**Product**
A wheeled patrol robot that inspects server and switch rooms and serves technicians there as a mobile console.

**Who needs it**
- Operators of unstaffed rooms who want lamps, meters, hot spots, dust, gas and noise checked several times a day.
- Dealers deliver and service it. One technician with hand tools must reach the battery by removing a single cover.

**Inspection**
- Square-on view of instruments 1.9 to 2.2 m high; lower ones may be seen at a slant.
- Colour and thermal pictures, on either side of the aisle without turning the robot.
- Ready to read the highest instrument within 30 s of stopping. Allow for a camera 0.5 kg heavier.

**Console**
- Touch screen, keyboard, projector, HDMI and USB-A sockets, talk with a remote expert, 2 kg of hand tools.

**Travel**
- At most 550 mm wide, 800 mm long, 1,950 mm high and 80 kg.
- Turns round in a 1.0 m aisle; 0.8 m/s; 8 mm sills; 1:12 ramps.
- 6 hours on a charge at an average 130 W.
- Fits our dock: 25.6 V battery, two contacts 64 mm apart, 110 mm above the floor.

**Safety and environment**
- Emergency stop button in a 22 mm panel hole to IEC 60947-5-1; it stops all motion.
- Touching an obstacle stops the wheels. It stops short of an open 600 mm floor tile.
- If the cameras move, they press on a person with 160 N at most.
- A 40 N push at the cameras, wherever they stand, doesn't topple it.
- One person can push it away when it is dead.
- Indoors, IP20.

**Business**
- 100 a year. A premium product: reliability comes before cost, but tooling must suit the volume.
- We have a general machine shop, sheet-metal and welding bays, printers, a paint booth and an assembly hall. Suppliers offer castings, mouldings, extrusions, forgings, springs, gears, circuit boards and heat treatment.

---

## What the rooms ask

I design for 70 kg, or 687 N, with the mass centre an estimated 57 mm ahead of the driven axle.

- A 1:12 ramp takes 687/12 = 57 N. Speeding up at 0.5 m/s² adds 35 N.
- The cameras must rise past 2.2 m, yet travel under 1.95 m.
- A 40 N push at lenses 2.21 m high is 88 Nm. This fixes the stance.

## Choices that shape the robot

| Question | Option | At the brief's limits | Result |
|---|---|---|---|
| High view | Fixed mast | 2.2 m, over the 1.95 m limit | Out |
| | Fixed cameras at 1.7 m | From 0.6 m away, a meter at 2.2 m is seen about 40° from below | Out |
| | Rope-drawn telescope | Needs a brake; a parted rope drops the head | Out |
| | Rod on a self-locking screw | 550 mm stroke | Chosen |
| Drive | Four wheels, skid-steered, 310 mm apart | 0.6 × 687 × 0.31/2 = 64 Nm to slew, about 23 Nm a side | Out: the reducer is rated 8 Nm |
| | Two driven wheels at the tail | Axle at least 150 mm from the tail, so the nose is 550 mm ahead: 1.1 m circle | Out |
| | Two driven wheels near the middle | Nose 430 mm ahead: 860 mm circle | Chosen |

The mast stands behind the torso, which leaves the front for the console. The battery lies low in the nose, to balance the mast.

## Staying upright without losing grip

With casters only in front, a rearward push of 39 Nm/2.21 m = 18 N would topple the robot. It needs a tail caster. A rigid one would lift the driven wheels at the foot of a ramp, where the floor rises 234/12 = 19.5 mm against it. So the tail caster slides 24 mm on two posts, under springs that start at 110 N and gain 8.5 N/mm. A damper slows its rise.

Ahead and to the sides, the weakest tipping line runs from a driven wheel to a front caster, 160 mm from the mass centre: 687 × 0.16/2.21 = 50 N. Diagonally to the rear, with the tail springs pressed fully in, the line from a driven wheel to the tail caster is only about 150 mm away, which leaves 687 × 0.15/2.21 = 47 N. An 800 mm stroke would put the lenses at 2.46 m and leave 42 N, hardly any margin; 550 mm still takes them past 2.2 m.

## Axes

| Axis | Needs | Has |
|---|---|---|
| Wheels | 92 N on a ramp while speeding up; about 230 N × 0.65 = 150 N for the front casters at an 8 mm sill | 2 × 8/0.15 = 107 N rated, 213 N peak |
| Lift | 70 N of head and rod | 500 N rated |
| Pan | About 0.2 Nm to reach 60°/s in 0.25 s | 1.5 Nm rated |
| Tilt | 0.5 × 9.81 × 0.076 = 0.37 Nm | 1.5 Nm rated |

**Wheels.** A 150 W motor, 30:1 reducer, brake and encoder come as one unit. Two 6004 bearings carry the wheel, so the reducer carries torque only. The tread's middle lies 1 mm from the outer bearing's centre. In torsion at 16 Nm the shaft's 16.5 mm core under the wheel's key, drilled for its M8 screw, sees about 19 MPa, and its slotted inner end, as an open wall 6 mm thick, about 23 MPa.

**Lift.** The motor gives 0.5 Nm × 2.5 × 0.95 at a Tr16 × 4 screw, which at 30% efficiency is 560 N. At 1,125/2.5 rpm it rises 30 mm/s. The screw's 11.5 mm core buckles near 4 kN with the rod up. The 50 mm rod's guides are still 668 mm apart then. Under the 40 N push the 65 mm tube sees about 7 MPa at its upper stay.

If something holds the head on its way down, the screw climbs off its seat against a wave spring and a switch stops the motor. The obstacle then feels 70 N of head and rod, about 20 N of screw and gear, and 5 × 5.5 = 28 N of spring: about 120 N. Going up, a current limit acts at 140 N over the head's weight.

**Pan and tilt.** Both use a stepper, a 2:1 belt and a 40:1 worm, which holds the aim without current. Each output turns in two 6805 bearings. The worm bracket slides 0.5 mm each way to set the mesh.

## Seeing holes and people

Two range sensors look 22° down through the nose band. Their spots fall about 480 mm ahead and 220 mm to each side, so a 600 mm hole can't pass between them. The brakes give 2 × 0.3 × 30/0.15 = 120 N, which stops 70 kg from 1 m/s in 0.29 m.

The stop button, bumper and brake-release handle open one safety relay. It cuts wheels, lift and head; only the reset button closes it. The handle frees both brakes, so a dead robot rolls.

The lidar scans from a slot between deck and torso.

## Materials and processes at 100 a year

Moulds for half-metre covers don't pay at this volume. Forming over a simple tool does, if walls have draft and edges are round.

| Pieces | Material | Process and what it asks |
|---|---|---|
| Chassis plate, skirt, caster deck | Mild steel, 5, 2 and 5 mm | Laser, bend, weld; flat blanks |
| Drive brackets | Mild steel, 6 mm | Laser, bend; pilot bored afterwards |
| Bearing housings, tube foot, collar | Aluminium 6061 | Turning; bearing seats in one chucking |
| Wheel shafts; worms | C45; 16MnCr5 | Turning; worms hardened and ground |
| Mast tube and rod | Aluminium 6061 | Sawn drawn tube; rod grooved for keys |
| Piston, guide, mast bushes | Acetal | Turning |
| Torso frame | 6061 posts, 5052 plates | Sawing, laser, welding |
| Head base, uprights, pod plates | Aluminium 6061 | Milling |
| Camera pod shells | Aluminium 6063 | Extrusion; constant section |
| Base, torso, fender and mast covers | ABS V0, 3 mm | Vacuum forming, routing; 3° draft |
| Sphere | PA6 | Rotomoulding as a closed ball |
| Recess panel, blocks, toolboxes | PA12 | Nylon powder printing; no tools |
| Visor | Smoked acrylic | Forming |

Bought: drive units and wheels, casters, lift motor and screw, steppers, battery, safety relay, computer, displays, projector, cameras, sensors and slip ring.

## Leads that climb and turn

The head's cord rises in an 8 mm steel conduit beside the screw, then through a 42-turn coil that stretches with the rod. A slip ring passes it across the pan axis; the camera leads run through the hollow tilt shaft. Console leads have loops, so the console comes forward before it is unplugged. Nose and tail covers plug themselves in as they slide home.

## Building and servicing

Chassis, drives, battery and lift go together first, then the torso frame with its electronics on trays. Rear covers, sphere and head follow, then tail, fenders and console. The nose goes on after them, and only the toolboxes' lids follow. Two screws hold it, one through each side, 89 mm above the floor, so it comes off with the robot on its wheels. Screws from below would need the robot on blocks, and 70 kg on blocks can crush a hand. The tail cover still has two such screws, which must move to its sides too. In front the nose rests on the chassis plate, and the posts under its rear edge keep it from tipping up. Once it is off, the battery is in reach.

## Check against the brief

- **View:** met; lenses level from 1,662 to 2,212 mm for instruments at 1,900 to 2,200 mm, pan ±180°, a colour and a thermal camera.
- **Ready within 30 s:** met by calculation, 550/30 = 18 s.
- **Heavier camera:** met, 0.37 of 1.5 Nm.
- **Air and noise sensing, console, sockets, remote talk:** fitted. Two toolboxes share the 2 kg; to be load-tested.
- **Size:** met; 500 of 550 mm wide, 699 of 800 mm long, 1,751 of 1,950 mm high at the worst tilt.
- **Mass:** about 70 kg, to be weighed.
- **Turning:** met, 860 mm in a 1,000 mm aisle.
- **Speed:** met, 380°/s × 150 mm = 1.0 m/s against 0.8 m/s.
- **Sills and ramps:** force suffices on ramps and for the front casters at sills; grip is missed at a ramp's foot and where the tail caster meets a sill, and elsewhere to be tested. Coming down at a crawl, the driven tyres keep only (687 × 225 − 276 × 516)/282 = 43 N there, as the tail caster takes 276 N. At 0.8 m/s, up or down, its damper adds 6 × 800/12 × 234/282 = 332 N and lifts them; at an 8 mm sill it would add 6 × 800 × 1.08 = 5,184 N. Its springs and damper must be worked out anew.
- **Running time:** 6 × 130 = 780 Wh of 1,024 Wh; the draw is to be measured.
- **Dock:** met, 25.6 V battery, contacts 64 mm apart and 110 mm high.
- **Emergency stop:** provided, in a 22.3 mm hole with a 3.2 mm notch as IEC 60947-5-1 asks; its action is to be tested.
- **Touching an obstacle:** missed in part; the bumper runs round the nose only, 28 to 54 mm above the floor, and doesn't feel overhangs or contact behind. Contact edges on the same relay must also cover tail, fenders, the fronts of nose, torso, sphere and head, and the backs of mast and head; they use up spare width and length, and the tail's must bear the dock's pressure without tripping, as only a person can reset the relay.
- **Open tile:** provided for forward travel, to be tested with real delays; missed in reverse and in turns on the spot, where the sensors' spots sweep 0.94 m out and the front casters 0.32 m, so a tile close beside the robot goes unseen. Two floor sensors must also look back from the tail, with reversing slow enough to stop within their sight, and two must look down beside the nose.
- **Pressing force:** 120 N down, 140 N up; pan and tilt at most 0.28 × 80 × 0.4/0.076 = 118 N at the lenses, but about 190 N forward at the top of a pod's face, 47 mm above the tilt axis, so the tilt motor's current must be lowered; all to be tested.
- **40 N push:** 47 N by estimate in the worst direction; to be tested. Ballast low over the driven axle, within the 80 kg, must add to that once the robot is weighed.
- **Pushing when dead:** the handle frees the brakes; the force to turn the reducers is to be tested.
- **Battery behind one cover:** met; the nose is that cover, and its two side screws are reached from outside, with the robot on its wheels.
- **IP20:** missed from below; the 152 mm caster holes reach 36 mm past the deck above them and let a 12.5 mm ball in, as does the tail caster's notch, open about 24 mm behind the caster's plate. They need guards that clear the casters; then to be tested.
- **Volume:** processes suit 100 a year. **Cost:** not costed.

Weak spots still open:
- About 29 N rearward at the raised cameras already rocks the robot onto its tail spring; the new springs must be chosen with this in view.
- At the foot of a ramp the driven tyres keep only about 130 N going up at a crawl; the new springs must leave them more.
- The keyboard, 0.73 m high, suits a seated user better than a standing one; the buyer must be asked whether that will do.
- The worm drives have no slip clutch, so a blow to a pod reaches the teeth; add one, or work out the teeth for such a blow.

Not yet in the model that follows, and all needed before its release:
- ballast
- contact edges, and floor sensors at the tail and beside the nose
- guards for the caster holes and the tail caster's notch, and side screws for the tail
- new sizes for the tail springs and damper

design.py (build123d, millimetres) builds the pieces and their assembly, and ends with product, the parts list, where each made piece names the folder of its shop programs. Its other words: bodies: what moves as one, the first standing still; joins: how the copies of a body hold; joints: a tree, each at 0 in the pose drawn; stops: copies that meet at the end of a range; couples: gears, screws, belts and cables; rolls: how it runs on the floor; springs: their two ends; cables: drawn only; order: each copy with the way it comes from, and how far; show: about six seconds of the product at work; along: threaded on before the wire is fixed; carries: the load of its use; yearly: how many are made in a year; spec: the ratings, loads, sizes and flows of such a product; drives: what moves each axis; tools: tool points with their payload. Part 1 of 6:

FILE: design.py
"""Equipment-room inspection robot: two driven wheels, a push-rod mast and a twin-camera pan-tilt head.
The origin is on the floor under the mast; forward is -y, the robot's left is +x. Of a pair, copy 1 is the right one."""

import math
from functools import cache

from build123d import *


SIDES = (-1, 1)
X, Y, Z = Vector(1, 0, 0), Vector(0, 1, 0), Vector(0, 0, 1)
CUT, KEEP = Mode.SUBTRACT, Mode.INTERSECT
WALL, DRAFT = 3, 3  # formed and printed covers
BOND, GAP = 0.1, 0.5  # glue line; joint between two covers
PITCH = {3: 0.5, 4: 0.7, 5: 0.8, 6: 1, 8: 1.25, 10: 1.5}  # ISO 261
CLEAR = {3: 3.4, 4: 4.5, 5: 5.5, 6: 6.6, 8: 9}  # ISO 273
LEAD_IN, THREAD_L = 0.5, 10  # at the mouth of a seat; a blind thread's usual length
EDGE_BREAK = 0.3  # on cut edges that a hand meets
PILOT = 2.3  # for 2.9 thread-forming screws
RIVET_HOLE, RIVET_FLANGE, MAGNET_SEAT = 6.1, 0.8, 8.2  # for M4 blind rivet nuts and 8 x 3 magnets
DOWEL, DOWEL_SLIP, REAM_STOCK, STANDOFF_D = 4, 4.02, 0.2, 4.2  # ISO 2338 m6 pins, tight and sliding; the shank of an M3 clinch standoff

# Base cover and fenders
HEM_Z, DECK_Z, DECK_ROUND = 56, 295, 64
NOSE_Y, NOSE_BOW, NOSE_CORNER_X, CORNER_R = -555, 19, 101, 90
HIP_X, HIP_Y = 240, -205
TAIL_X, TAIL_Y = 200, 136
HATCH = [(76, -385), (76, -335), (100, -305), (100, -168), (60, -168), (60, 46)]  # half of the opening in the deck
AXLE_Y, FENDER_Z, FENDER_R, FENDER_ROUND, FENDER_IN, FENDER_OUT = -128, 190, 195, 42, 166, 250
ARCHES = {-1: (193, 195, 165), 1: (191.5, 199, 172)}  # radius, centre z and inner x in nose and tail; the nose slides out past the fenders' rims
FENDER_POSTS, FENDER_FEET = [(-45, 128), (45, 128)], [(-90, -93), (90, -93)]  # screws into cheek and stay
RING_D, RING_T, DISC_D, TRIM_T = 300, 1, 230, 2
FENDER_FACE_X = FENDER_OUT - TRIM_T - WALL
RING_MAGNETS = [(0, 132), (-124, -45), (124, -45)]
DECK_SEAM, DECK_POST, SEAM_POST_AT = [(95, -235), (177, -176)], (16, 30), (126, -208)  # a post under each side of the seam
DECK_POST_AT = (130, -125)  # the tail's screws stand clear of the torso
HANDLE_AT, HANDLE_HOLE, HANDLE_BAR, HANDLE_WAY = (125, 103, 195), 19.2, (14, 44), 48  # the brakes' release stands on the chassis and looks through the tail
STRIP_Z, STRIP_L, STRIP_H, STRIP_RIM = 140, 252, 56, 6
SONAR_X, SONAR_D, SONAR_BODY = 94, 25, 18
REAR_SONAR_X, CONTACT_X, CONTACT_Z = 90, 32, 110
SLOT_Z, SLOT_L, SLOT_H, AIR_HOLES = 210, 364, 15, range(-48, 49, 12)
SLOT_TIP_Y = -467  # the band's tips end square, at their full thickness
INLET_ARC, INLET_D, INLET_H, RIB_X, RIB_DEPTH = [(-112, -540), (0, -559), (112, -540)], 40, 9, 72, 7  # the sawn opening behind the band
DUCT_X, DUCT_SIDE, DUCT_BACK_Y, DUCT_Z, DUCT_LID = 62, 8, -492, (186, 226), (41, 6)  # the lid's length and thickness
FLOOR_EYE_X, FLOOR_EYE_DIP, FLOOR_EYE, FLOOR_WINDOW = 92, 22, (22, 10, 18), (14, 6)  # two range sensors watch the floor 520 ahead, through the band
BUMPER_Z, BUMPER_PROUD, BUMPER_END_Y, BUMPER_SCREW_X, BUMPER_WAY = (28, 54), 3, -365, 45, (0, -470)  # the contact edge lies in the dark under the hem
NOSE_PLUG_Y, TAIL_PLUG_AT, COVER_PLUG = -507, (-112, 104), (26, 14, 14)  # nose and tail plug in as they slide home
NOSE_SCREW_AT = (215, -340, 12)  # through the nose's sides, so high over the chassis plate: they are reached with the robot on its wheels

# Torso rows: z, half width at the seam, front y, bow of the front, centre x and radius of the front corner
SEAM_Y, BACK_Y, BACK_R = -230, -160, 18
CREASE_Z, CREASE_Y, HALF_W, CHEST_R, CHEST_LEAN, SHOULDER_Z = 808, -453, 118, 15, 25, 1120
BELLY = [(290, 160, -479, 5, 44, 96), (325, 151, -449, 9, 50, 72), (365, 142, -429, 11, 52, 55), (435, 133, -419, 10, 48, 45),
         (520, 127, -418, 9, 47, 40), (606, 122, -418, 8, 53, 36), (686, 119, -422, 6, 64, 29), (747, 118, -434, 3, 77, 22)]
HOUSING_X, HOUSING_Y, HOUSING_Z, HOUSING_R, HOUSING_FLARE = 64, 66, 716, 20, 30
HOUSING_GAP = 2  # to the torso's back; takes the scatter of the formed housing and its stays
BAY_Z, BAY_Y, BAY_SLANT, BAY_COVE = 340, -340, 22, 6  # the lidar's slot: its roof, its ends at roof and deck, and the blends of its back wall
RECESS_Z, RECESS_X, RECESS_R = 580, 38, 14
RECESS_TRIM = [(-380, BAY_Z), (-395, 366)]  # y, z: where the panel's flange runs round the corner, it ends square along this line
RECESS_EDGE = [(54, 455), (71, 390), (108, BAY_Z)]  # a straight flank to the first, an arc to the last
LIDAR_Y, LIDAR_D, LIDAR_H, LIDAR_HOLES = -432, 88, 60, [(-22, 0), (22, 0), (0, 22)]
KVM_Z, KVM_L, KVM_H, KVM_HOLES, STOP_Z, POWER_Z = 440, 98, 28, (-38, 38), 550, 650
KVM_T, KVM_RIM, KVM_PORT_X, KVM_KEY = 2, (4, 2), 19, (10, 6)  # the plate's field, its rim's width and height, and the key between the ports
PAD_Y, STOP_SEAT, STOP_LUG = -420, 5, (3.2, 13)  # the flat seats of the KVM plate and the stop button; IEC 60947-5-1: panel to 6 thick, with a notch
DRAWER_Z, DRAWER_W, DRAWER_H, DRAWER_TRAVEL, DRAWER_PUSH = 719, 176, 36, 140, 4  # it unlatches when it is pushed in
SCREEN_V, SCREEN_W, SCREEN_H, BEZEL, PANEL_T = 153, 144, 232, 18, 1.5  # v runs up the chest from the crease
BEZEL_BOSSES = [(s * 83, SCREEN_V + v) for s in SIDES for v in (-90, 90)]
SPEAKERS = [(s * 61, 320) for s in SIDES]
SHOULDER, HAND, BOX_T, BOX_SPLAY, LID_T = (-226, 1026, 68), (-288, 857, 40), 12, 4, 18  # toolbox circles: y, z, radius
BOX_FOOT = [(-330, CREASE_Z), (-204, CREASE_Z), (-199, 960), (-305, 960)]  # the square foot in which the toolbox ends below
POCKET_Z, POCKET_INSET, POCKET_RISE, POCKET_WALL = (838, 965), 7, 12, 2  # keeps the tools when the lid is off
BOX_SCREWS, CONSOLE_Z, SIDE_SCREW_X = [(-258, 1030), (-274, 885)], (318, 930), 119.5  # the console's screws lie in the lidar's slot and in the toolboxes
VENT_Z, FAN_HOLES, RESET_Z = 960, [(x, y) for x in (-25, 25) for y in (-25, 25)], 800

# Sphere
BALL_Y, BALL_Z, BALL_R, BALL_FOOT_Z, VISOR_Y, EYE_ANGLE, EYE_HOLE = -243, 1228, 128, 1139, -34, 40, 20
NECK_BOSSES, NECK_ANGLES = [(s * 50, BALL_Y + y) for s in SIDES for y in (-35, 35)], (35, 145)
MIC_ANGLES = (240, 300)
SPHERE_WAY_Y, FACE_HOLES, FACE_MAGNETS = 8, [(s * 89, 0) for s in SIDES], [(0, 100), (-75, -68), (75, -68)]
EAR_X, EAR_Y, EAR_Z, EAR_LENS, EAR_KNOB = -148, (-3, 65), (-74, 2), (-133, -55), (36, -24)  # the projector's pod, from the sphere's centre
EAR_WAY, EAR_PEGS, PROJECTOR_HOLES, PROJECTOR_BOSS = (31, -20), [(20, -1), (0, -40)], [(x, y) for x in (-27.5, 27.5) for y in (-23.5, 23.5)], 8
EAR_PEG_HOLE, FOOT_PEG_HOLE, PEG_PLAY = 6, 9, 0.4
HAND_HOLE, FOOT_PEGS, NAIL_NOTCH = 95, [(s * 80, 0) for s in SIDES], (14, 3)  # behind the display; under the sphere; in the visor's left rim

# Chassis
PLATE_Z, PLATE_T, PLATE_INSET = 72, 5, 12
FLOOR_Z = PLATE_Z + PLATE_T
SKIRT_X, SKIRT_Y, SKIRT_R, SKIRT_T, SKIRT_H = 164, (-521, 80), 82, 2, 48
CASTER_X, CASTER_Y, CASTER_H, CASTER_TRAIL, CASTER_WAY = 81, -438, 125, 28, 152  # they swivel in two holes of the plate, and take a 10 mm sill from rest with 180 N
CASTER_WHEEL, CASTER_PLATE, CASTER_RACE, CASTER_HOLES = (100, 25), (80, 64), 28, [(x, y) for x in (-31, 31) for y in (-23, 23)]
CASTER_DECK_Y, CASTER_DECK_T = (-478, -312), 5
ROLLER_Y, ROLLER_TRAIL, ROLLER_TRAVEL, ROLLER_NOTCH = 84, 22, 24, (36, 49)  # the sprung tail caster gives 19.5 at the foot of a 1:12 ramp
ROLLER_WHEEL, ROLLER_PLATE, ROLLER_RACE, ROLLER_HOLES = (50, 22.6), (60, 48), 17, [(x, y) for x in (-23, 23) for y in (-17, 17)]
CARRIER, CARRIER_T, ROLLER_POST_X, ROLLER_POST_D, ROLLER_BRIDGE = (136, 34), 5, 52, 12, (44, 6)
BUFFER, BUFFER_BORE = (20, 8), 11.6  # it is stretched over its post
DAMPER_D, DAMPER_L, DAMPER_ROD, DAMPER_NUT = 20, 100, (8, 30), (20, 24, 6)  # the damper's rod: diameter and stroke; its nuts: thread, flats and height
BALL_BUSH_D, BALL_BUSH_L, BALL_BUSH_FLANGE, BALL_BUSH_CIRCLE = 21, 57, 6, 32  # LMK12L
# The two springs press with 110 N on their stop and gain 8.5 N a mm: 310 Nm/rad about the axle at the least, where the weight takes 220 with the mast up
SPRING_WIRE, SPRING_D, SPRING_COILS, SPRING_FREE = 3, 29, 11, 96
FENDER_STAY_T, FENDER_STAY_Z, FENDER_STAY_ARM, FENDER_STAY_BOLT = 3, 111.5, (151.5, 167), (177, 159)
HANDLE_BRACKET, HANDLE_BRACKET_T = (50, 44, 22), 4  # its width, its foot, and its height over the handle
BATTERY, BATTERY_Y, BATTERY_Z, TRAY_T, TRAY_LIP = (260, 180, 145), -396, CASTER_H + CASTER_DECK_T, 2, 14
PAD_T, PAD_ROOM = 5, 3.5  # the strap squeezes its foam by 30%
STRAP_HOLES = [(s * 149, y) for s in SIDES for y in (-16, 16)]
DRIVER_X, DRIVER_Y, CONVERTER_X, CONVERTER_Y, RELAY_Y = 52, -240, -112, 10, -112
BOX_HOLES = (-52, 52)  # the ears of the bought boxes

# Wheel drive, along z from the bracket's outer face
WHEEL_D, RIM_D, TREAD, BRACKET_X, BRACKET_T, BRACKET_LEG, BRACKET_RUN = 300, 270, (24, 64), 162, 6, 50, (-160, 65)
AXLE_Z = WHEEL_D / 2
BRIDGE_Z = 2 * AXLE_Z - FLOOR_Z
BRACKET_BOLTS, BOLT_IN = (-140, -95, -50, 48), 32
GEARBOX_PILOT, GEARBOX_CIRCLE, WHEEL_RATIO = 50, 70, 30  # size 60 planetary reducer
WHEEL_BEARINGS, SPACER_L, HUB = (20, 39), 7, (58, 74)

# Torso frame
BRIDGE_T, SHELF_T, POST, POST_WALL = 5, 4, 20, 2
POST_FOOT_Z, TOP_Z = BRIDGE_Z + BRIDGE_T, 1108
FRONT_POST, REAR_POST = (84, -285), (45, BACK_Y - WALL - RIVET_FLANGE - POST / 2)
SHELF_Z, DRAWER_SHELF_Z, SHELF_Y = (396, 556, 856), 698, -245
UNIT_T, UNIT_FLANGE, UNIT_SCREW, UNIT_TRAY, POWER_TRAY = 4, 30, 19, (62, -200), (69, -192)  # the electronics' trays: half width and rear edge
UNIT_Z = [z + SHELF_T + UNIT_T for z in SHELF_Z]
STAY_Z, BACK_SCREW_Z, STAY_T, STAY_DROP = (356, 690), 1060, 4, 17
SLIDE_X, SLIDE_Y, SLIDE_H = 45, (-380, -190), 12
SLIDE_HOLES, TRAY_HOLES, DRAWER_HOLES = (-365, -215), (-290, -215), (-40, 40)
TRAY_Z, TRAY_Y, KEYBOARD_Y = DRAWER_SHELF_Z + SHELF_T + SLIDE_H, (-416, -195), -350
BOARD_T, BOARD_LIFT = 1.6, 6
POWER_BOARD, CONTROL_BOARD, HEAD_BOARD = (130, 96), (110, 84), (68, 48)
POWER_BOARD_Y = -242
POWER_PLUGS = {"battery": (0, -38), "right wheel": (-55, 0), "left wheel": (55, 0), "right signal": (-56, 16), "left signal": (56, 16), "button": (-46, -40), "control": (42, -40),
               "converter": (-47, 39), "charger": (-28, 39), "head": (-10, 40), "safety": (8, 40), "lift": (28, 40)}
CONTROL_PLUGS = {"supply": (-47, 22), "router": (-49, 6), "nose": (-49, -10), "lidar": (-49, -25), "power": (49, 18), "computer": (49, -5), "tail": (49, -22),
                 "parting": (38, 36), "home": (24, 36), "fan": (0, 36), "sphere": (-24, 36),
                 "right speaker": (-36, -36), "right mic": (-18, -36), "display": (0, -36), "left mic": (18, -36), "left speaker": (36, -36)}
HEAD_PLUGS = {"pan": (-29, 0), "mast": (-13, 19), "thermal": (13, 19), "zoom": (29, 8), "tilt": (29, -8)}

# Lift
TUBE_D, TUBE_BORE, TUBE_TOP_Z, COLLAR_Z = 65, 59, 1537, 1543
ROD_D, ROD_BORE, ROD_Z, STROKE, LEAD = 50, 44, (275, 1565), 550, 4
CASE_H, CASE_DECK, CASE_X, CASE_Y = 40, 8, (-54, 92), 54
CASE_TOP_Z = FLOOR_Z + CASE_H
CASE_BOLTS = [(x, s * 44) for x in (-44, 78) for s in SIDES]
LIFT_MODULE, LIFT_TEETH, GEAR_Z, GEAR_W = 1.5, (24, 60), 90, 12
LIFT_MOTOR_X = LIFT_MODULE * sum(LIFT_TEETH) / 2
MOTOR_HOLES = [(x, y) for x in (-15, 15) for y in (-28, 28)]
FOOT_H, FOOT_LEDGE, FOOT_CIRCLE, FOOT_SCREW_H, LIFT_BEARINGS = 35, 8, 46, 22, (10, 18)
FLOAT_SPRING = (23, 27.6, 5)  # the screw and its bearings can rise 3.8 against this wave spring
FLOAT_SEAT = 28.04  # the outer rings of the 6001 bearings slide in it, greased
PARTING_Y, PARTING_SWITCH, PARTING_HOLES, PARTING_WAY = -30, (28, 16, 10), (-10, 10), 6  # it looks up at the gear from 3 below, and loses it at 4.5
TUBE_FOOT_Z = CASE_TOP_Z + FOOT_LEDGE
SCREW_TOP_Z, JOURNAL, PISTON_H, PISTON_PLUG = 1101, (10, 19), 20, 26  # the thread ends in a journal
NUT_CIRCLE, NUT_FLANGE, NUT_THREAD_L, PISTON_SCREWS = 36, 8, 14, (0, 120, 240)
CONDUIT_X, CONDUIT_D, CONDUIT_WALL, CONDUIT_Z, CONDUIT_WAY = -17.5, 8, 0.5, (200, 1126), 9  # takes the cord past the screw
CORD_FOOT_H, TIP_BUSH_Z, TIP_BUSH_H, TIP_GLAND_X, CAP_H, CAP_FLOOR, GLAND_H = 63, 1106, 50, -11, 30, 9, 22
GLAND_HOLE, GLAND_WALL, GLAND_NUT = 12.4, 4, (12, 15, 3.5)  # M12 x 1.5; the lock nut's thread, flats and height
HOLDER_SCREW_Z, HOLDER_T, NOTCH, COLLAR_PIN_Z, DOG_HOLE = (192, 207), 6, (4.05, 12), 1561, 4.3
GUIDE_L, KEY_Z, KEY_L, KEY_R, GUIDE_SCREW_Z, GUIDE_HOLE = 44, 1516, 28, 23.3, (1506, 1526), 3.1
CABLE_DOOR_D, CABLE_DOOR_Z, MAST_PLUG_X, COIL_R, COIL_Z, COIL_TURNS = 24, 178, -45, 18.5, (1210, 1480), 42  # drawn right out, the coil is 3.3 times its closed length
RADIAL, REARWARD = (90, 210, 330), (55, 125)  # angles of the radial screws

# Head
COLLAR_D, COLLAR_BAND, HEAD_Z, HEAD_SEAM_Z, HEAD_TOP_Z, HEAD_X, HEAD_Y, HEAD_R = (92, 110), 6, 1591, 1612, 1712, 59, 73, 35
TILT_Z, POD_X, POD_Y, POD_H, POD_R, POD_BEZEL = 1662, (66, 132), (-76, 75), 94, 11, 18
HOOD_T, UPRIGHT_T, LIP, UPRIGHT_BOLT_Y, HOOD_SCREW_Z = 2, 10, 1.5, 50, 1630
UPRIGHT_X = HEAD_X - UPRIGHT_T
POD_PLATE, POD_PLATE_Y, POD_SCREW_Z, SHAFT_CIRCLE, CAMERA_HOLES = (8, 76), (-54, 72), 25, 18, [(-30, 33), (30, -33)]
HEAD_BOARD_AT, BEZEL_SCREWS = (-42, 1652), [(-47, -31), (-47, 31)]
SLIP_RING_Z, UPRIGHT_PIN_Y, UPRIGHT_PIN_IN = HEAD_Z + 5, 30, 8
LOOP_ROOM, LOOP_LEAD, LOOP_TURNS = 40, 2.5, 1.5  # the slip ring's lead lies coiled in the collar, so that the head is plugged in 150 above the rod
TILT_RANGE, TILT_STOP_R, TILT_STOP_L, POD_GROOVE = 90, 26, 14, (5, 4, 66)  # the groove takes a camera's lead: width, depth and end

# Worm drive, used for pan and tilt: the wheel turns about z, the worm lies along x
WORM_MODULE, WORM_TEETH, WORM_D, WORM_L, WORM_Z, WORM_FACE = 1, 40, 13, 22, 14, 10
WORM_ANGLE = math.degrees(math.atan(WORM_MODULE / WORM_D))
WORM_PITCH_R = WORM_MODULE * WORM_TEETH / 2 / math.cos(math.radians(WORM_ANGLE))
WORM_Y, MESH_SHIFT = WORM_PITCH_R + WORM_D / 2, 0.5  # the bracket slides so far each way
STEPPER_Y, STEPPER_Z, CHEEK, FOOT_HOLES = 46.5, 46, (17, 25), [(-9, 50), (9, 50)]
NEMA17 = [(y, z) for y in (-15.5, 15.5) for z in (-15.5, 15.5)]
PULLEY_TEETH, PULLEY_X, SET_SCREW_Z, WORM_HUB = (16, 32), -29, 5, 16.5
INDEX_AT, INDEX_HOLE = (12.8, 10), (3.1, 2.1)  # the magnet that marks an axis's zero
FOOT_PINS, INDEX_SCREWS, INDEX_T, KEEPER_SCREWS, KEEPER_T = [(10, 38), (-10, 62)], [(38, 19), (46, 19)], 1.6, [(33.5, 5.5), (21, 23.5)], 1.5

BEARINGS = {"625": (5, 8.5, 16, 5), "6001": (12, 17.1, 28, 8), "6004": (20, 27, 42, 12), "6805": (25, 28.8, 37, 7)}  # bore, inner ring, outside, width


# ---------------------------------------------------------------- features

def polar(centre, r, degrees):
    return centre[0] + r * math.cos(math.radians(degrees)), centre[1] + r * math.sin(math.radians(degrees))


def ring_of(diameter, count, start=45):
    return [polar((0, 0), diameter / 2, start + 360 * k / count) for k in range(count)]


def outward(degrees):
    return Vector(*polar((0, 0), 1, degrees))


def both(half):
    """A closed outline from its +x half."""
    return [*half, *((-x, y) for x, y in reversed(half))]


def corners(size, edge=4):
    return [(a * (size[0] / 2 - edge), b * (size[1] / 2 - edge)) for a in SIDES for b in SIDES]


def facing(origin, z_dir, x_dir=None):
    return Plane(origin, x_dir=x_dir, z_dir=z_dir).location


def block(x0, x1, y0, y1, z0, z1, mode=Mode.ADD):
    """A box between the given faces."""
    with Locations(((x0 + x1) / 2, (y0 + y1) / 2, (z0 + z1) / 2)):
        Box(abs(x1 - x0), abs(y1 - y0), abs(z1 - z0), mode=mode)


def rod(d, start, way, length, mode=Mode.ADD):
    """A cylinder that runs from start along way."""
    with Locations(facing(start, way)):
        Cylinder(d / 2, length, align=(Align.CENTER, Align.CENTER, Align.MIN), mode=mode)


def rods(d, points, z0, z1, mode=Mode.ADD):
    with Locations(*((x, y, (z0 + z1) / 2) for x, y in points)):
        Cylinder(d / 2, abs(z1 - z0), mode=mode)


def holes(d, points, z0, z1):
    rods(d, points, z0, z1, CUT)


def tapped(m, start, way, depth):
    """A blind thread, and its tap drill three pitches deeper."""
    rod(m, start, way, depth, CUT)
    rod(round(m - PITCH[m] + 0.001, 1), start, way, depth + 3 * PITCH[m], CUT)


def reamed(d, start, way, depth):
    """A blind hole for a dowel, and its drill a little deeper."""
    rod(d, start, way, depth, CUT)
    rod(DOWEL - REAM_STOCK, start, way, depth + 0.5, CUT)


def countersunk(m, start, way, length):
    """A clearance hole with the 90 degree seat of an ISO 10642 head."""
    rod(CLEAR[m], start, way, length, CUT)
    with Locations(facing(Vector(start) - Vector(way).normalized(), way)):
        Cone(1.12 * m + 1, 1, 1.12 * m, align=(Align.CENTER, Align.CENTER, Align.MIN), mode=CUT)


def seat(d, start, way, depth):
    """A bore with a lead-in chamfer."""
    rod(d, start, way, depth, CUT)
    with Locations(facing(start, way)):
        Cone(d / 2 + LEAD_IN, d / 2, LEAD_IN, align=(Align.CENTER, Align.CENTER, Align.MIN), mode=CUT)


def chamfered(profile):
    """The corners of a turned profile; a third number breaks that corner by so much."""
    points = []
    for before, here, after in zip([profile[-1], *profile], profile, [*profile[1:], profile[0]]):
        ends = (before, after) if len(here) > 2 else ()
        points += [tuple(h + (e - h) * here[2] / math.dist(end[:2], here[:2]) for h, e in zip(here[:2], end)) for end in ends] or [here]
    return points


def turned(profile, mode=Mode.ADD):
    """Revolves a profile of (radius, z) about z."""
    revolve(Plane.XZ * Face(Wire.make_polygon(chamfered(profile))), Axis.Z, mode=mode)


def bush(bore, outside, z0, z1, edge=0.3):
    return [(bore / 2, z0, edge), (outside / 2, z0, edge), (outside / 2, z1, edge), (bore / 2, z1, edge)]


def rounded(points, r):
    """A polygon with round corners."""
    with BuildSketch() as sketch:
        add(Face(Wire.make_polygon(points)))
        fillet(sketch.vertices(), r)
    return sketch.face()


def strip_of(points, t, r):
    """The section of a bent sheet: points run along its middle, r is the inside radius."""
    with BuildSketch() as sketch:
        with BuildLine() as line:
            FilletPolyline(*points, radius=r + t / 2)
        left, right = (line.wire().offset_2d(t / 2, side=side, closed=False) for side in (Side.LEFT, Side.RIGHT))
        ends = [Edge.make_line(left @ k, min(right @ 0, right @ 1, key=lambda p: (p - left @ k).length)) for k in (0, 1)]
        add(Face(Wire([*left.edges(), *right.edges(), *ends])))
    return sketch.face()


def belted(a, b):
    """The face inside a band round two circles (x, y, radius)."""
    heading = math.degrees(math.atan2(b[1] - a[1], b[0] - a[0]))
    wrap = math.degrees(math.acos((a[2] - b[2]) / math.dist(a[:2], b[:2])))
    on = lambda c, turn: polar(c, c[2], heading + turn)
    with BuildSketch() as sketch:
        with BuildLine():
            ThreePointArc(on(a, wrap), on(a, 180), on(a, -wrap))
            Line(on(a, -wrap), on(b, -wrap))
            ThreePointArc(on(b, -wrap), on(b, 0), on(b, wrap))
            Line(on(b, wrap), on(a, wrap))
        make_face()
    return sketch.face()


def gear_face(module, teeth, backlash, helix=0, turn=0):
    """Involute teeth of 20 degrees; a tooth points along turn."""
    pitch_r = module * teeth / 2 / math.cos(math.radians(helix))
    base_r, root_r, tip_r = pitch_r * math.cos(math.radians(20)), pitch_r - 1.25 * module, pitch_r + module
    involute = lambda r: math.tan(a := math.acos(min(base_r / r, 1))) - a
    half = lambda r: math.degrees(math.pi / 2 / teeth - backlash / 2 / pitch_r + involute(pitch_r) - involute(r))
    edges = []
    for k in range(teeth):
        at = lambda r, side, tooth=k: Vector(*polar((0, 0), r, turn + 360 * tooth / teeth + side * half(r)))
        edges += [Edge.make_three_point_arc(at(root_r, -1), at(pitch_r, -1), at(tip_r, -1)), Edge.make_line(at(tip_r, -1), at(tip_r, 1)),
                  Edge.make_three_point_arc(at(tip_r, 1), at(pitch_r, 1), at(root_r, 1)), Edge.make_line(at(root_r, 1), at(root_r, -1, k + 1))]
    return Face(Wire(edges))


# ---------------------------------------------------------------- standard parts

@cache
def make_screw(name):
    """ISO 4762, 7380, 10642 and 4026 socket screws, and pan-head thread-forming screws."""
    kind, size = name.split()
    d, length = map(float, size.lstrip("M").split("x"))
    head, high = {"ISO4762": ({3: 5.5, 4: 7, 5: 8.5, 6: 10, 8: 13}.get(d), d), "ISO7380": (1.9 * d if d < 6 else 1.75 * d, 0.55 * d),
                  "TAPPING": (5.5, 2.4)}.get(kind, (d, 0))
    tip = [(0, -length), (d / 2, -length, 0.1 * d)]
    with BuildPart() as screw:
        if kind == "ISO10642":
            turned([*tip, (d / 2, -0.62 * d), (1.12 * d, 0), (0, 0)])
        elif kind == "ISO4026":
            turned([*tip, (d / 2, 0), (0, 0)])
        else:
            turned([*tip, (d / 2, 0), (head / 2, 0), (head / 2, high, 0.1 * d if kind == "ISO4762" else 0.7 * high), (0, high)])
        with BuildSketch(Plane.XY.offset(high)):
            RegularPolygon((0.4 if kind == "ISO4762" else 0.28) * d, 6, major_radius=False)
        extrude(amount=-0.4 * d, mode=CUT)
    return screw.part


@cache
def make_nut(d, flats, high):
    with BuildPart() as nut:
        with BuildSketch():
            RegularPolygon(flats / 2, 6, major_radius=False)
            Circle(d / 2, mode=CUT)
        extrude(amount=high)
    return nut.part


@cache
def make_ring(bore, outside, high):
    """Washers, spacers, magnets and windows."""
    with BuildPart() as ring:
        turned([(bore / 2, 0), (outside / 2, 0), (outside / 2, high), (bore / 2, high)])
    return ring.part


@cache
def make_inner_ring(number):
    bore, shoulder, _, width = BEARINGS[number]
    with BuildPart() as ring:
        turned(bush(bore, shoulder, 0, width))
    return ring.part


@cache
def make_outer_ring(number):
    _, shoulder, outside, width = BEARINGS[number]
    with BuildPart() as ring:
        turned(bush(shoulder + 0.6, outside, 0, width))
    return ring.part


@cache
def make_insert(d, length):
    with BuildPart() as insert:
        turned([(d / 2, -length), (d / 2 + 0.5, -length), (d / 2 + 0.5, 0), (d / 2, 0)])
    return insert.part


@cache
def make_circlip(bore, outside, thick):
    """DIN 471 and DIN 472, as they sit in the groove."""
    with BuildPart() as clip:
        add(make_ring(bore, outside, thick))
        block(0, outside, -3, 3, 0, thick, CUT)
    return clip.part


@cache
def make_dowel(length):
    """ISO 2338."""
    with BuildPart() as pin:
        turned([(0, 0), (DOWEL / 2, 0, 0.4), (DOWEL / 2, length, 0.4), (0, length)])
    return pin.part


@cache
def make_dog_screw():
    """ISO 4028 M6 x 20."""
    with BuildPart() as screw:
        turned([(0, -20), (2, -20, 0.3), (2, -17), (3, -17), (3, 0, 0.5), (0, 0)])
        with BuildSketch():
            RegularPolygon(1.5, 6, major_radius=False)
        extrude(amount=-3.5, mode=CUT)
    return screw.part


@cache
def make_gland():
    """M12 x 1.5, closed on the cord."""
    with BuildPart() as gland:
        turned([(3, -8), (6, -8), (6, 5.5), (8.35, 5.5), (8.35, 17), (6, GLAND_H), (3, GLAND_H)])
        add(make_nut(12, 15, 3.5))
    return gland.part


@cache
def make_key(width, length):
    """DIN 6885 A, square in section, lying along x on z = 0."""
    with BuildPart() as key:
        with BuildSketch():
            SlotOverall(length, width)
        extrude(amount=width)
    return key.part


# ---------------------------------------------------------------- the skin, from which the covers are cut

LEAN = math.tan(math.radians(DRAFT))


def nose_outline(start, front, bow, corner_x, r, back):
    """A face that runs from start along a straight side, round a corner and across a bowed front, and is closed by the points of back."""
    centre = (corner_x, front + bow + r)
    side = math.degrees(math.atan2(start[1] - centre[1], start[0] - centre[0]) - math.acos(r / math.dist(start, centre)))
    fore = -90 + 2 * math.degrees(math.atan2(bow, corner_x))
    a, b, c = (polar(centre, r, angle) for angle in (side, (side + fore) / 2, fore))
    left = lambda p: (-p[0], p[1])
    with BuildSketch() as sketch:
        with BuildLine():
            Line(start, a)
            ThreePointArc(a, b, c)
            ThreePointArc(c, (0, front), left(c)) if bow else Line(c, left(c))
            ThreePointArc(left(c), left(b), left(a))
            Polyline(left(a), left(start), *map(left, back), *back[::-1], start)
        make_face()
    return sketch.face()


@cache
def base_plan(inset=0):
    """The base seen from above, at its hem."""
    with BuildSketch() as plan:
        add(nose_outline((HIP_X, HIP_Y), NOSE_Y, NOSE_BOW, NOSE_CORNER_X, CORNER_R, [(TAIL_X, TAIL_Y)]))
        fillet(plan.vertices().filter_by(lambda v: v.Y > HIP_Y - 1), CORNER_R)
        if inset:
            offset(amount=-inset)
    return plan.face()


@cache
def base_body(inset=0, below=0):
    """The solid that the base cover's outside bounds, or a layer inset from it."""
    with BuildPart() as body:
        extrude(Pos(Z=HEM_Z - below) * base_plan(inset * math.hypot(1, LEAN) - below * LEAN), DECK_Z - HEM_Z - inset + below, dir=Z)
        draft(body.faces().sort_by(Axis.Z)[1:-1], Plane.XY.offset(HEM_Z - below), DRAFT)
        fillet(body.edges().group_by(Axis.Z)[-1], DECK_ROUND - inset)
    return body.part


def on_base(x, y, z):
    """The place on the base cover's upright wall that is nearest to (x, y): z points out, y up."""
    rim = base_plan().outer_wire()
    foot = rim.closest_points(Vertex(x, y, 0))[0]
    along = rim.tangent_at(foot)
    out = along.cross(Z) * math.copysign(1, along.cross(Z).dot(foot - Vector(0, HIP_Y)))
    return facing(foot + Z * z - out * (z - HEM_Z) * LEAN, out + Z * LEAN, Z.cross(out))


@cache
def fender_body(inset=0, past=0):
    """The left fender's drum."""
    depth = FENDER_OUT - TRIM_T - FENDER_IN - inset
    with BuildPart() as body:
        with BuildSketch(Plane((FENDER_IN, AXLE_Y, FENDER_Z), x_dir=X, z_dir=Y)) as half:
            Polygon((-past, 0), (depth, 0), (depth, FENDER_R - inset - depth * LEAN), (-past, FENDER_R - inset + past * LEAN), align=None)
            fillet(half.vertices().group_by(Axis.X)[-1].sort_by(Axis.Y)[-1], FENDER_ROUND - inset)
        revolve(axis=Axis((0, AXLE_Y, FENDER_Z), X))
    return body.part


def chest_row(z):
    """A row of the chest: flat in front, with drafted sides."""
    front = CREASE_Y + (z - CREASE_Z) * math.tan(math.radians(CHEST_LEAN))
    return z, HALF_W, front, 0, HALF_W - (SEAM_Y - front - CHEST_R) * LEAN - CHEST_R * math.hypot(1, LEAN), CHEST_R


ROWS = [*BELLY, chest_row(CREASE_Z)]


def slopes(k):
    """How much thicker than the wall a level cut is at row k: at the side and at the front."""
    a, b = ROWS[max(k - 1, 0)], ROWS[k + 1]
    return [math.hypot(1, (b[i] - a[i]) / (b[0] - a[0])) for i in (1, 2)]


def front_section(row, side=0, fore=0, past=0):
    z, w, front, bow, corner_x, r = row
    round_in = (side + fore) / 2
    back = [(w - side + past * LEAN, SEAM_Y + past)] if past else []
    return Pos(Z=z) * nose_outline((w - side, SEAM_Y), front + fore, bow, corner_x - side + round_in, r - round_in, back)


def rear_section(z, w, inset=0, past=0):
    x0, x1 = w - inset + past * LEAN, w - inset - (BACK_Y - inset - SEAM_Y) * LEAN
    with BuildSketch(Plane.XY.offset(z)) as section:
        Polygon((-x0, SEAM_Y - past), (x0, SEAM_Y - past), (x1, BACK_Y - inset), (-x1, BACK_Y - inset), align=None)
        fillet(section.vertices().group_by(Axis.Y)[-1], BACK_R - inset)
    return section.sketch.face()


@cache
def belly_body(inset=0, past=0):
    """The torso ahead of its seam and below the crease."""
    crease = front_section(ROWS[-1], inset, inset / math.cos(math.radians(CHEST_LEAN)), past)
    with BuildPart() as body:
        loft([*(front_section(row, *(inset * s for s in slopes(k)), past) for k, row in enumerate(BELLY)), crease])
    return body.part


@cache
def chest_body(inset=0, past=0):
    with BuildPart() as body:
        loft([front_section(chest_row(z), inset, inset / math.cos(math.radians(CHEST_LEAN)), past) for z in (CREASE_Z, SHOULDER_Z + 5)], ruled=True)
    return body.part


@cache
def rear_body(inset=0, past=0):
    """The torso behind its seam."""
    with BuildPart() as body:
        loft([rear_section(z, w, inset, past) for z, w, *_ in ROWS])
        extrude(rear_section(CREASE_Z, HALF_W, inset, past), SHOULDER_Z + 5 - CREASE_Z, dir=Z)
    return body.part


@cache
def housing_body(inset=0, past=0):
    """The mast housing: a box with drafted sides that flares out to the torso's back."""
    root = (HOUSING_X + (HOUSING_Y - BACK_Y - HOUSING_FLARE) * LEAN + HOUSING_FLARE, BACK_Y + 0.9 * HOUSING_FLARE)
    a, b, c = (polar(root, HOUSING_FLARE + inset, angle) for angle in (256, 218, 180 + DRAFT))
    corner = (HOUSING_X - inset, HOUSING_Y - inset)
    left = lambda p: (-p[0], p[1])
    with BuildPart() as body:
        with BuildSketch(Plane.XY.offset(DECK_Z - 10 - past)) as plan:
            with BuildLine():
                ThreePointArc(a, b, c)
                Polyline(c, corner, left(corner), left(c))
                ThreePointArc(left(c), left(b), left(a))
                Line(left(a), a)
            make_face()
            fillet(plan.vertices().group_by(Axis.Y)[-1], HOUSING_R - inset)
        extrude(amount=HOUSING_Z - DECK_Z + 30 + past)
        split(bisect_by=Plane((0, 0, HOUSING_Z - inset), z_dir=(0, LEAN, 1)), keep=Keep.BOTTOM)
        fillet(body.faces().sort_by(Axis.Z)[-1].edges().sort_by(Axis.Y)[1:], 8 - inset)
    return body.part


CHEST = Plane((0, CREASE_Y, CREASE_Z), x_dir=X, z_dir=(0, -math.cos(math.radians(CHEST_LEAN)), math.sin(math.radians(CHEST_LEAN))))
FLANK = Plane((HALF_W, SEAM_Y, 0), x_dir=(LEAN, 1, 0), z_dir=(1, -LEAN, 0)).shift_origin((HALF_W - SEAM_Y * LEAN, 0, 0))  # the left one; its x, y are near the robot's y, z
FRONT = Plane.XZ  # seen from ahead; z points forward


# ---------------------------------------------------------------- base covers

SONARS = [on_base(s * SONAR_X, NOSE_Y + NOSE_BOW, STRIP_Z) for s in SIDES]
REAR_SONARS = [on_base(s * REAR_SONAR_X, TAIL_Y, STRIP_Z) for s in SIDES]
TAIL = on_base(0, TAIL_Y, CONTACT_Z)
NOSE_SCREWS = [on_base(s * NOSE_SCREW_AT[0], NOSE_SCREW_AT[1], FLOOR_Z + NOSE_SCREW_AT[2]) for s in SIDES]
BLOCKS = [on_base(s * x, y, FLOOR_Z) for x, y in (NOSE_SCREW_AT[:2], (70, TAIL_Y)) for s in SIDES]
BLOCKS = [facing(at.position, Z, Plane(at).x_dir) for at in BLOCKS]  # upright; y points inward
BLOCK_HOLE = 21
HANDLE = facing(HANDLE_AT, Y, Z)
COVER_PLUGS = [Pos(0, NOSE_PLUG_Y, FLOOR_Z), Location((*TAIL_PLUG_AT, FLOOR_Z), 180)]  # on the plate, where plug and socket meet; the cover lies toward -y
FLOOR_EYES = [on_base(s * FLOOR_EYE_X, NOSE_Y + NOSE_BOW / 2, SLOT_Z) for s in SIDES]
FLOOR_RAY = Pos(0, -1, 1) * Rot(FLOOR_EYE_DIP + DRAFT, 0, 0)  # from there: z runs along the beam
FLOOR_EYE_SEAT = FLOOR_RAY * Pos(Z=-9 - FLOOR_EYE[2])


def pierce(d, place, depth=8):
    """A hole square to the cover at that place."""
    rod(d, (place * Pos(Z=depth)).position, -Plane(place).z_dir, 2 * depth, CUT)


DECK_SCREWS = [(s * DECK_POST_AT[0], DECK_POST_AT[1]) for s in SIDES]


@cache
def base_cover():
    """Nose and tail in one. They part between torso and fenders, so that each slides off by itself."""
    with BuildPart() as cover:
        add(base_body())
        add(base_body(WALL, 1), mode=CUT)
        extrude(Pos(Z=DECK_Z - 10) * rounded(both(HATCH), 8), 20, dir=Z, mode=CUT)
        for s in SIDES:
            pierce(CLEAR[4], TAIL * Pos(s * CONTACT_X, 0))
        for place in SONARS + REAR_SONARS:
            pierce(SONAR_BODY + 0.5, place)
        with BuildSketch(Plane.XY.offset(SLOT_Z)):
            SlotArc(Edge.make_three_point_arc(*INLET_ARC), INLET_D)
        extrude(amount=INLET_H / 2, both=True, mode=CUT)
        holes(5, DECK_SCREWS, DECK_Z - 5, DECK_Z)
        rod(HANDLE_WAY, HANDLE_AT, Y, 40, CUT)
    return cover.part


def behind_seam(shift, mode):
    extrude(Pos(Y=shift) * Face(Wire.make_polygon(both([*DECK_SEAM, (FENDER_OUT, DECK_SEAM[1][1]), (FENDER_OUT, 200)]))), 400, dir=Z, mode=mode)


def arches(end):
    r, z, x = ARCHES[end]
    for s in SIDES:
        rod(2 * r, (s * x, AXLE_Y, z), s * X, 100, CUT)


def make_nose_cover():
    with BuildPart() as cover:
        add(base_cover())
        behind_seam(-GAP, CUT)
        arches(-1)
        for place in NOSE_SCREWS:
            pierce(5, place)
    return cover.part


def make_tail_cover():
    with BuildPart() as cover:
        add(base_cover())
        behind_seam(0, KEEP)
        arches(1)
    return cover.part


@cache
def make_left_fender():
    with BuildPart() as fender:
        add(fender_body())
        add(fender_body(WALL, 1), mode=CUT)
        add(base_body(-GAP, 5), mode=CUT)
        split(bisect_by=Plane.XY.offset(HEM_Z))
        for y, z in FENDER_POSTS + FENDER_FEET:
            countersunk(3, (FENDER_OUT - TRIM_T, AXLE_Y + y, FENDER_Z + z), -X, 5)
        for y, z in RING_MAGNETS:
            rod(MAGNET_SEAT, (FENDER_OUT, AXLE_Y + y, FENDER_Z + z), -X, 6, CUT)
    return fender.part


def mirrored(part):
    with BuildPart() as other:
        add(part)
        mirror(about=Plane.YZ, mode=Mode.REPLACE)
    return other.part


def make_right_fender():
    return mirrored(make_left_fender())


@cache
def make_left_cheek():
    """Closes the fender's inner side above the deck, and holds the fender's top on two posts."""
    with BuildPart() as cheek:
        rod(2 * FENDER_R, (FENDER_IN - 5, AXLE_Y, FENDER_Z), X, 4.8)
        fillet(cheek.edges().filter_by(GeomType.CIRCLE).sort_by(Axis.X)[0], 4)
        rod(2 * (FENDER_R - WALL) - 1.6, (FENDER_IN - 1, AXLE_Y, FENDER_Z), X, 6)
        rod(2 * (FENDER_R - WALL) - 8, (FENDER_IN - 1.5, AXLE_Y, FENDER_Z), X, 8, CUT)
        for y, z in FENDER_POSTS:
            rod(16, (FENDER_IN - 2, AXLE_Y + y, FENDER_Z + z), X, FENDER_FACE_X - FENDER_IN + 2)
            rod(4, (FENDER_FACE_X, AXLE_Y + y, FENDER_Z + z), -X, 10, CUT)
        split(bisect_by=Plane.XY.offset(DECK_Z - 20))
        add(base_body(-BOND), mode=CUT)
        block(0, FENDER_OUT, NOSE_Y, DECK_SEAM[1][1], 0, DECK_Z + GAP, CUT)  # clear of the nose cover
    return cheek.part


def make_right_cheek():
    return mirrored(make_left_cheek())


@cache
def make_wheel_ring():
    """Steel, kept on by three magnets; it hides the fender's screws."""
    with BuildPart() as ring:
        with BuildSketch():
            Circle(RING_D / 2)
            Circle(DISC_D / 2 + 0.3, mode=CUT)
            split(bisect_by=Plane((0, HEM_Z - FENDER_Z, 0), z_dir=Y))
        extrude(amount=RING_T)
        chamfer(ring.edges().group_by(Axis.Z)[-1], EDGE_BREAK)
    return ring.part


@cache
def make_wheel_disc():
    with BuildPart() as disc:
        rods(DISC_D, [(0, 0)], 0, TRIM_T)
    return disc.part


def nose_layer(outline, proud):
    """A trim that lies on the nose, within an outline seen from ahead."""
    extrude(FRONT.offset(400) * outline, 200, dir=-Y)
    add(base_body(-proud), mode=KEEP)
    add(base_body(-BOND, 1), mode=CUT)


def strip_outline(inset):
    with BuildSketch() as outline:
        with Locations((0, STRIP_Z)):
            SlotOverall(STRIP_L - 2 * inset, STRIP_H - 2 * inset)
    return outline.face()


def make_strip_rim():
    with BuildPart() as rim:
        nose_layer(strip_outline(0), 4)
        extrude(FRONT.offset(400) * strip_outline(STRIP_RIM), 200, dir=-Y, mode=CUT)
    return rim.part


def make_sensor_strip():
    with BuildPart() as strip:
        nose_layer(strip_outline(STRIP_RIM + 0.3), 2)
        for place in SONARS:
            pierce(SONAR_D + 0.6, place)
    return strip.part


def make_nose_slot():
    """The dark band round the nose, which narrows at its ends. A rib locates it in the cover; air passes its slits, and the floor sensors look through its windows."""
    top, end = SLOT_Z + SLOT_H / 2, SLOT_L / 2
    with BuildPart() as rib:
        block(-RIB_X, RIB_X, NOSE_Y, HIP_Y, SLOT_Z - INLET_H / 2 + 0.3, SLOT_Z + INLET_H / 2 - 0.3)
        add(base_body(-1), mode=KEEP)
        add(base_body(RIB_DEPTH), mode=CUT)
    with BuildPart() as slot:
        nose_layer(Face(Wire.make_polygon(both([(end - 24, top - SLOT_H), (end - 16, top - SLOT_H - 2), (end, top - 7), (end, top - 4), (end - 30, top)]))), 1.6)
        split(bisect_by=FRONT.offset(-SLOT_TIP_Y))
        add(rib.part)
        for x in AIR_HOLES:
            block(x - 4, x + 4, NOSE_Y - 5, NOSE_Y + 30, SLOT_Z - 1.5, SLOT_Z + 1.5, CUT)
        with BuildSketch(*(Plane(at * FLOOR_RAY) for at in FLOOR_EYES)):
            SlotOverall(*FLOOR_WINDOW)
        extrude(amount=6, both=True, mode=CUT)
    return slot.part


@cache
def make_floor_eye_holder():
    """Bonded inside the nose, behind a window of the band; its pocket aims the sensor."""
    wide, high, long = FLOOR_EYE
    with BuildPart() as holder:
        block(-wide / 2 - WALL, wide / 2 + WALL, -8, 19, -24, 0)
        add(FLOOR_EYES[1].inverse() * base_body(WALL + BOND), mode=KEEP)
        with Locations(FLOOR_EYE_SEAT):
            block(-wide / 2 - 0.2, wide / 2 + 0.2, -high / 2 - 0.2, high / 2 + 0.2, -10, long, CUT)
            block(-wide / 2 + 2, wide / 2 - 2, -high / 2 - 0.2, high / 2 + 0.2, 0, 2 * long, CUT)
    return holder.part


DUCT_MIDDLE_Y, DUCT_LID_Z = DUCT_BACK_Y - DUCT_LID[0] / 2, DUCT_Z[0] - DUCT_LID[1]
DUCT_FAN = Location((36, DUCT_MIDDLE_Y, DUCT_LID_Z), (180, 0, 0))
DUCT_FAN_HOLES, DUCT_WAY = [(-12, -12), (12, 12)], (-28, DUCT_BACK_Y - 14)
DUCT_SCREWS = [(s * (DUCT_X - DUCT_SIDE / 2), DUCT_MIDDLE_Y) for s in SIDES]


def make_air_duct():
    """Leads room air from the nose slot past the sensors to a fan; it is open below, for its lid."""
    inside = DUCT_X - DUCT_SIDE
    with BuildPart() as duct:
        block(-DUCT_X, DUCT_X, NOSE_Y, DUCT_BACK_Y, *DUCT_Z)
        block(-inside, inside, NOSE_Y, DUCT_BACK_Y - WALL, DUCT_Z[0] + 6, DUCT_Z[1] - 5, CUT)
        block(-inside, inside, DUCT_BACK_Y - DUCT_LID[0] + WALL, DUCT_BACK_Y - WALL, DUCT_Z[0], SLOT_Z, CUT)
        add(base_body(WALL + BOND), mode=KEEP)
        block(-DUCT_X, DUCT_X, NOSE_Y, NOSE_Y + NOSE_BOW + 4, SLOT_Z - INLET_H / 2, SLOT_Z + INLET_H / 2, CUT)
        holes(4, DUCT_SCREWS, DUCT_Z[0], DUCT_Z[0] + 8)
    return duct.part


def make_duct_lid():
    """Carries the sensor module and the fan, and comes off with both for cleaning and calibration."""
    with BuildPart() as lid:
        block(-DUCT_X, DUCT_X, DUCT_BACK_Y - DUCT_LID[0], DUCT_BACK_Y, DUCT_LID_Z, DUCT_Z[0])
        fillet(lid.edges().filter_by(Axis.Z), 2)
        fan = [tuple((DUCT_FAN * Pos(spot)).position)[:2] for spot in ((0, 0), *DUCT_FAN_HOLES)]
        for d, spots in ((26, fan[:1]), (PILOT, fan[1:]), (16, [DUCT_WAY]), (CLEAR[3], DUCT_SCREWS)):
            holes(d, spots, DUCT_LID_Z, DUCT_Z[0])
    return lid.part


def plug_block(place, half, ears=0):
    """A block that is bonded in a cover, with a pocket for the cover's plug; its ears reach past the socket."""
    wide, long, high = COVER_PLUG
    with Locations(place):
        block(-half, half, -60, ears, 0, 30)
    add(base_body(WALL + 8), mode=CUT)
    with Locations(place):
        block(-half, half, -60, ears, 0, 12)
        block(-wide / 2 - 0.2, wide / 2 + 0.2, -long, 1, 2, 30, CUT)
        block(-wide / 2 - 3, wide / 2 + 3, -1, 30, 0, 30, CUT)
    add(base_body(WALL + BOND), mode=KEEP)


def make_nose_block():
    """Rests the nose on the chassis plate, and is bonded while its plug sits in the socket."""
    with BuildPart() as lug:
        plug_block(COVER_PLUGS[0], 36, 5)
    return lug.part


def make_tail_block():
    """Bonded while its plug sits in the socket."""
    with BuildPart() as lug:
        plug_block(COVER_PLUGS[1], 19)
    return lug.part


@cache
def make_cover_block():
    """Screwed to the chassis plate. The nose's pair stays there and takes the nose's side screws; the tail's pair is bonded inside its cover, with the plate as its jig."""
    wall = (WALL + BOND) * math.hypot(1, LEAN)
    with BuildPart() as lug:
        with BuildSketch(Plane.YZ):
            Polygon((wall, 0), (30, 0), (30, 12), (wall + 30 * LEAN + 4, 30), (wall + 30 * LEAN, 30), align=None)
        extrude(amount=20, both=True)
        holes(5, [(0, BLOCK_HOLE)], 0, 10)
        rod(5, (0, NOSE_SCREW_AT[2] * LEAN, NOSE_SCREW_AT[2]), (0, 1, -LEAN), WALL + BOND + 10, CUT)
    return lug.part


CONTACT = (50, 26, 2)


def make_contact_pad():
    """Insulates the two charging plates at the tail."""
    with BuildPart() as pad:
        with BuildSketch():
            RectangleRounded(2 * CONTACT_X + CONTACT[0] + 12, CONTACT[1] + 12, 6)
        extrude(amount=4)
        with BuildSketch(Plane.XY.offset(3)):
            with GridLocations(2 * CONTACT_X, 0, 2, 1):
                RectangleRounded(CONTACT[0] + 0.8, CONTACT[1] + 0.8, 3.4)
        extrude(amount=1, mode=CUT)
        holes(6, [(s * CONTACT_X, 0) for s in SIDES], 0, 4)
    return pad.part

@cache
def make_charging_plate():
    with BuildPart() as plate:
        with BuildSketch():
            RectangleRounded(*CONTACT[:2], 3)
            Circle(CLEAR[4] / 2, mode=CUT)
        extrude(amount=CONTACT[2])
    return plate.part


# ---------------------------------------------------------------- torso covers

def recess_outline(grow=0):
    """The bell of the dark panel, seen from ahead; it runs out at the roof of the lidar's slot."""
    (x0, z0), (x1, z1), (x2, z2) = ((x + grow, z) for x, z in RECESS_EDGE)
    top = (RECESS_X + grow, RECESS_Z + grow)
    with BuildSketch() as outline:
        with BuildLine():
            Polyline((0, top[1]), top, (x0, z0))
            ThreePointArc((x0, z0), (x1, z1), (x2, z2))
            Line((x2, z2), (0, z2))
            mirror(about=Plane.YZ)
        make_face()
        fillet(outline.vertices().group_by(Axis.Y)[-1].filter_by(lambda v: abs(v.X) > 1), RECESS_R + grow)
    return outline.face()


def drawer_outline(inset=0):
    with BuildSketch() as outline:
        with Locations((0, DRAWER_Z)):
            RectangleRounded(DRAWER_W - 2 * inset, DRAWER_H - 2 * inset, 5 - inset)
    return outline.face()


def screen_window():
    """The opening behind the bezel, seen from ahead."""
    low, high = (CHEST.from_local_coords((0, SCREEN_V + v, w)).Z for v, w in ((-SCREEN_H / 2 - 3, -WALL), (SCREEN_H / 2 + 3, 0)))
    return rounded(both([(SCREEN_W / 2 + 4, low), (SCREEN_W / 2 + 4, high)]), 5)


@cache
def on_belly(z):
    """The place on the belly's middle line at that height: z points out."""
    point, normal = min(belly_body().find_intersection_points(Axis((0, 0, z), Y)), key=lambda hit: hit[0].Y)
    return facing(point, normal * -math.copysign(1, normal.Y), X)


def flanks(y, z, out=0):
    """The places on both sides of the chest: z points out."""
    p, n = FLANK.from_local_coords((y, z, out)), FLANK.z_dir
    return [facing((s * p.X, p.Y, p.Z), (s * n.X, n.Y, n.Z)) for s in SIDES]


POWER_HOLE, CHEST_HOLES = 19.2, [(8, BEZEL_BOSSES), (25, SPEAKERS)]
SIDE_SCREWS = [facing((s * SIDE_SCREW_X, FRONT_POST[1], CONSOLE_Z[1]), s * X) for s in SIDES]


@cache
def make_front_shell():
    with BuildPart() as shell:
        add([belly_body(), chest_body()])
        add([belly_body(WALL, 1), chest_body(WALL, 1)], mode=CUT)
        block(-200, 200, NOSE_Y, SEAM_Y - GAP, DECK_Z + GAP, SHOULDER_Z, KEEP)
        with BuildSketch(Plane.YZ):
            Polygon((NOSE_Y, DECK_Z), (BAY_Y + BAY_SLANT, DECK_Z), (BAY_Y, BAY_Z), (NOSE_Y, BAY_Z), align=None)
        extrude(amount=200, both=True, mode=CUT)
        extrude(FRONT.offset(-BAY_Y) * recess_outline(), 200, dir=-Y, mode=CUT)
        for opening in (drawer_outline(), screen_window()):
            extrude(FRONT.offset(300) * opening, 200, dir=-Y, mode=CUT)
        pierce(POWER_HOLE, on_belly(POWER_Z))
        for d, spots in CHEST_HOLES:
            for spot in spots:
                pierce(d, CHEST.location * Pos(spot))
        for spot in BOX_SCREWS:
            for place in flanks(*spot):
                pierce(CLEAR[4], place)
        for place in SIDE_SCREWS:
            pierce(5.5, place, 10)
    return shell.part


BACK_SCREWS = [(s * REAR_POST[0], z) for z in (*(z - STAY_DROP for z in STAY_Z), BACK_SCREW_Z) for s in SIDES]
VENT_HOLES = [(0, 0), *ring_of(21, 6, 0), *ring_of(42, 12, 15)]
BACK_HOLES = [(5, BACK_SCREWS[4:]), (7.5, [*BACK_SCREWS[:4], *((x, VENT_Z + z) for x, z in VENT_HOLES)]), (POWER_HOLE, [(0, RESET_Z)])]


@cache
def make_rear_shell():
    with BuildPart() as shell:
        add(rear_body())
        add(rear_body(WALL, 1), mode=CUT)
        block(-200, 200, SEAM_Y, 0, DECK_Z + GAP, SHOULDER_Z, KEEP)
        for d, spots in BACK_HOLES:
            with Locations(*(facing((x, BACK_Y, z), Y) for x, z in spots)):
                Cylinder(d / 2, 10, mode=CUT)
        for x, z in FAN_HOLES:
            countersunk(3, (x, BACK_Y, VENT_Z + z), -Y, 5)
    return shell.part


HOUSING_SCREWS = [(s * 18, z - STAY_DROP) for z in STAY_Z for s in SIDES]
HOUSING_HOLE = 70


@cache
def make_mast_housing():
    with BuildPart() as housing:
        add(housing_body())
        add(housing_body(WALL, 1), mode=CUT)
        block(-200, 200, BACK_Y + HOUSING_GAP, 100, DECK_Z + GAP, SHOULDER_Z, KEEP)
        holes(HOUSING_HOLE, [(0, 0)], HOUSING_Z - 10, HOUSING_Z + 10)
        for x, z in HOUSING_SCREWS:
            rod(5, (x, HOUSING_Y, z), -Y, 5, CUT)
    return housing.part


def make_mast_ring():
    """The dark trim where the mast leaves its housing."""
    with BuildPart() as ring:
        turned([(TUBE_D / 2 + 0.4, -6), (HOUSING_HOLE / 2 + 3, -6), (HOUSING_HOLE / 2 + 3, 8, 2), (TUBE_D / 2 + 0.4, 8)])
        split(bisect_by=Plane((0, 0, BOND), z_dir=(0, LEAN, 1)))
        turned(bush(TUBE_D + 0.8, HOUSING_HOLE - 0.6, -6, 4))
    return ring.part


def scoop(grow):
    """The hollow in the recess panel that stands clear of the lidar."""
    r, top = LIDAR_D / 2 + 4 + grow, KVM_Z - 22 + grow
    with BuildPart() as hollow:
        with BuildSketch(FRONT.offset(-LIDAR_Y)):
            with BuildLine():
                Polyline((6, top), (0, top), (0, BAY_Z - 10), (r, BAY_Z - 10), (r, BAY_Z + 20))
                TangentArc((r, BAY_Z + 20), (6, top), tangent=(0, 1))
            make_face()
        revolve(axis=Axis((0, LIDAR_Y, 0), Z))
    return hollow.part


@cache
def make_recess_panel():
    """Flush in the front shell, with a flange that is bonded behind it."""
    with BuildPart() as flange:
        extrude(FRONT.offset(-BAY_Y + 15) * recess_outline(7), 150, dir=-Y)
        add(belly_body(WALL + BOND), mode=KEEP)
    with BuildPart() as bowl:
        add(scoop(WALL))
        add(belly_body(1.5), mode=KEEP)
    with BuildPart() as panel:
        extrude(FRONT.offset(-BAY_Y + 20) * recess_outline(-0.4), 150, dir=-Y)
        add(belly_body(), mode=KEEP)
        add(flange.part)
        add(belly_body(WALL + 2.5), mode=CUT)
        with BuildSketch(Plane.YZ):
            Polygon((SEAM_Y, BAY_Z), (SEAM_Y, CREASE_Z), (RECESS_TRIM[1][0], CREASE_Z), *RECESS_TRIM[::-1], align=None)
        extrude(amount=200, both=True, mode=CUT)
        add(bowl.part)
        add(scoop(0), mode=CUT)
        split(bisect_by=Plane.XY.offset(BAY_Z + 0.2))
        with BuildSketch(FRONT.offset(-PAD_Y)):
            with Locations((0, KVM_Z)):
                SlotOverall(KVM_L + 1, KVM_H + 1)
        extrude(amount=-18)
        rod(36, (0, PAD_Y, STOP_Z), Y, STOP_SEAT)
        rod(33, (0, PAD_Y + STOP_SEAT, STOP_Z), Y, 12, CUT)
        rod(22.3, (0, PAD_Y, STOP_Z), Y, 12, CUT)  # IEC 60947-5-1
        block(-STOP_LUG[0] / 2, STOP_LUG[0] / 2, PAD_Y, PAD_Y + STOP_SEAT, STOP_Z, STOP_Z + STOP_LUG[1], CUT)
        block(-29, 29, PAD_Y, PAD_Y + 20, KVM_Z - 8.5, KVM_Z + 8.5, CUT)
        for x in KVM_HOLES:
            rod(CLEAR[3], (x, PAD_Y, KVM_Z), Y, 20, CUT)
    return panel.part
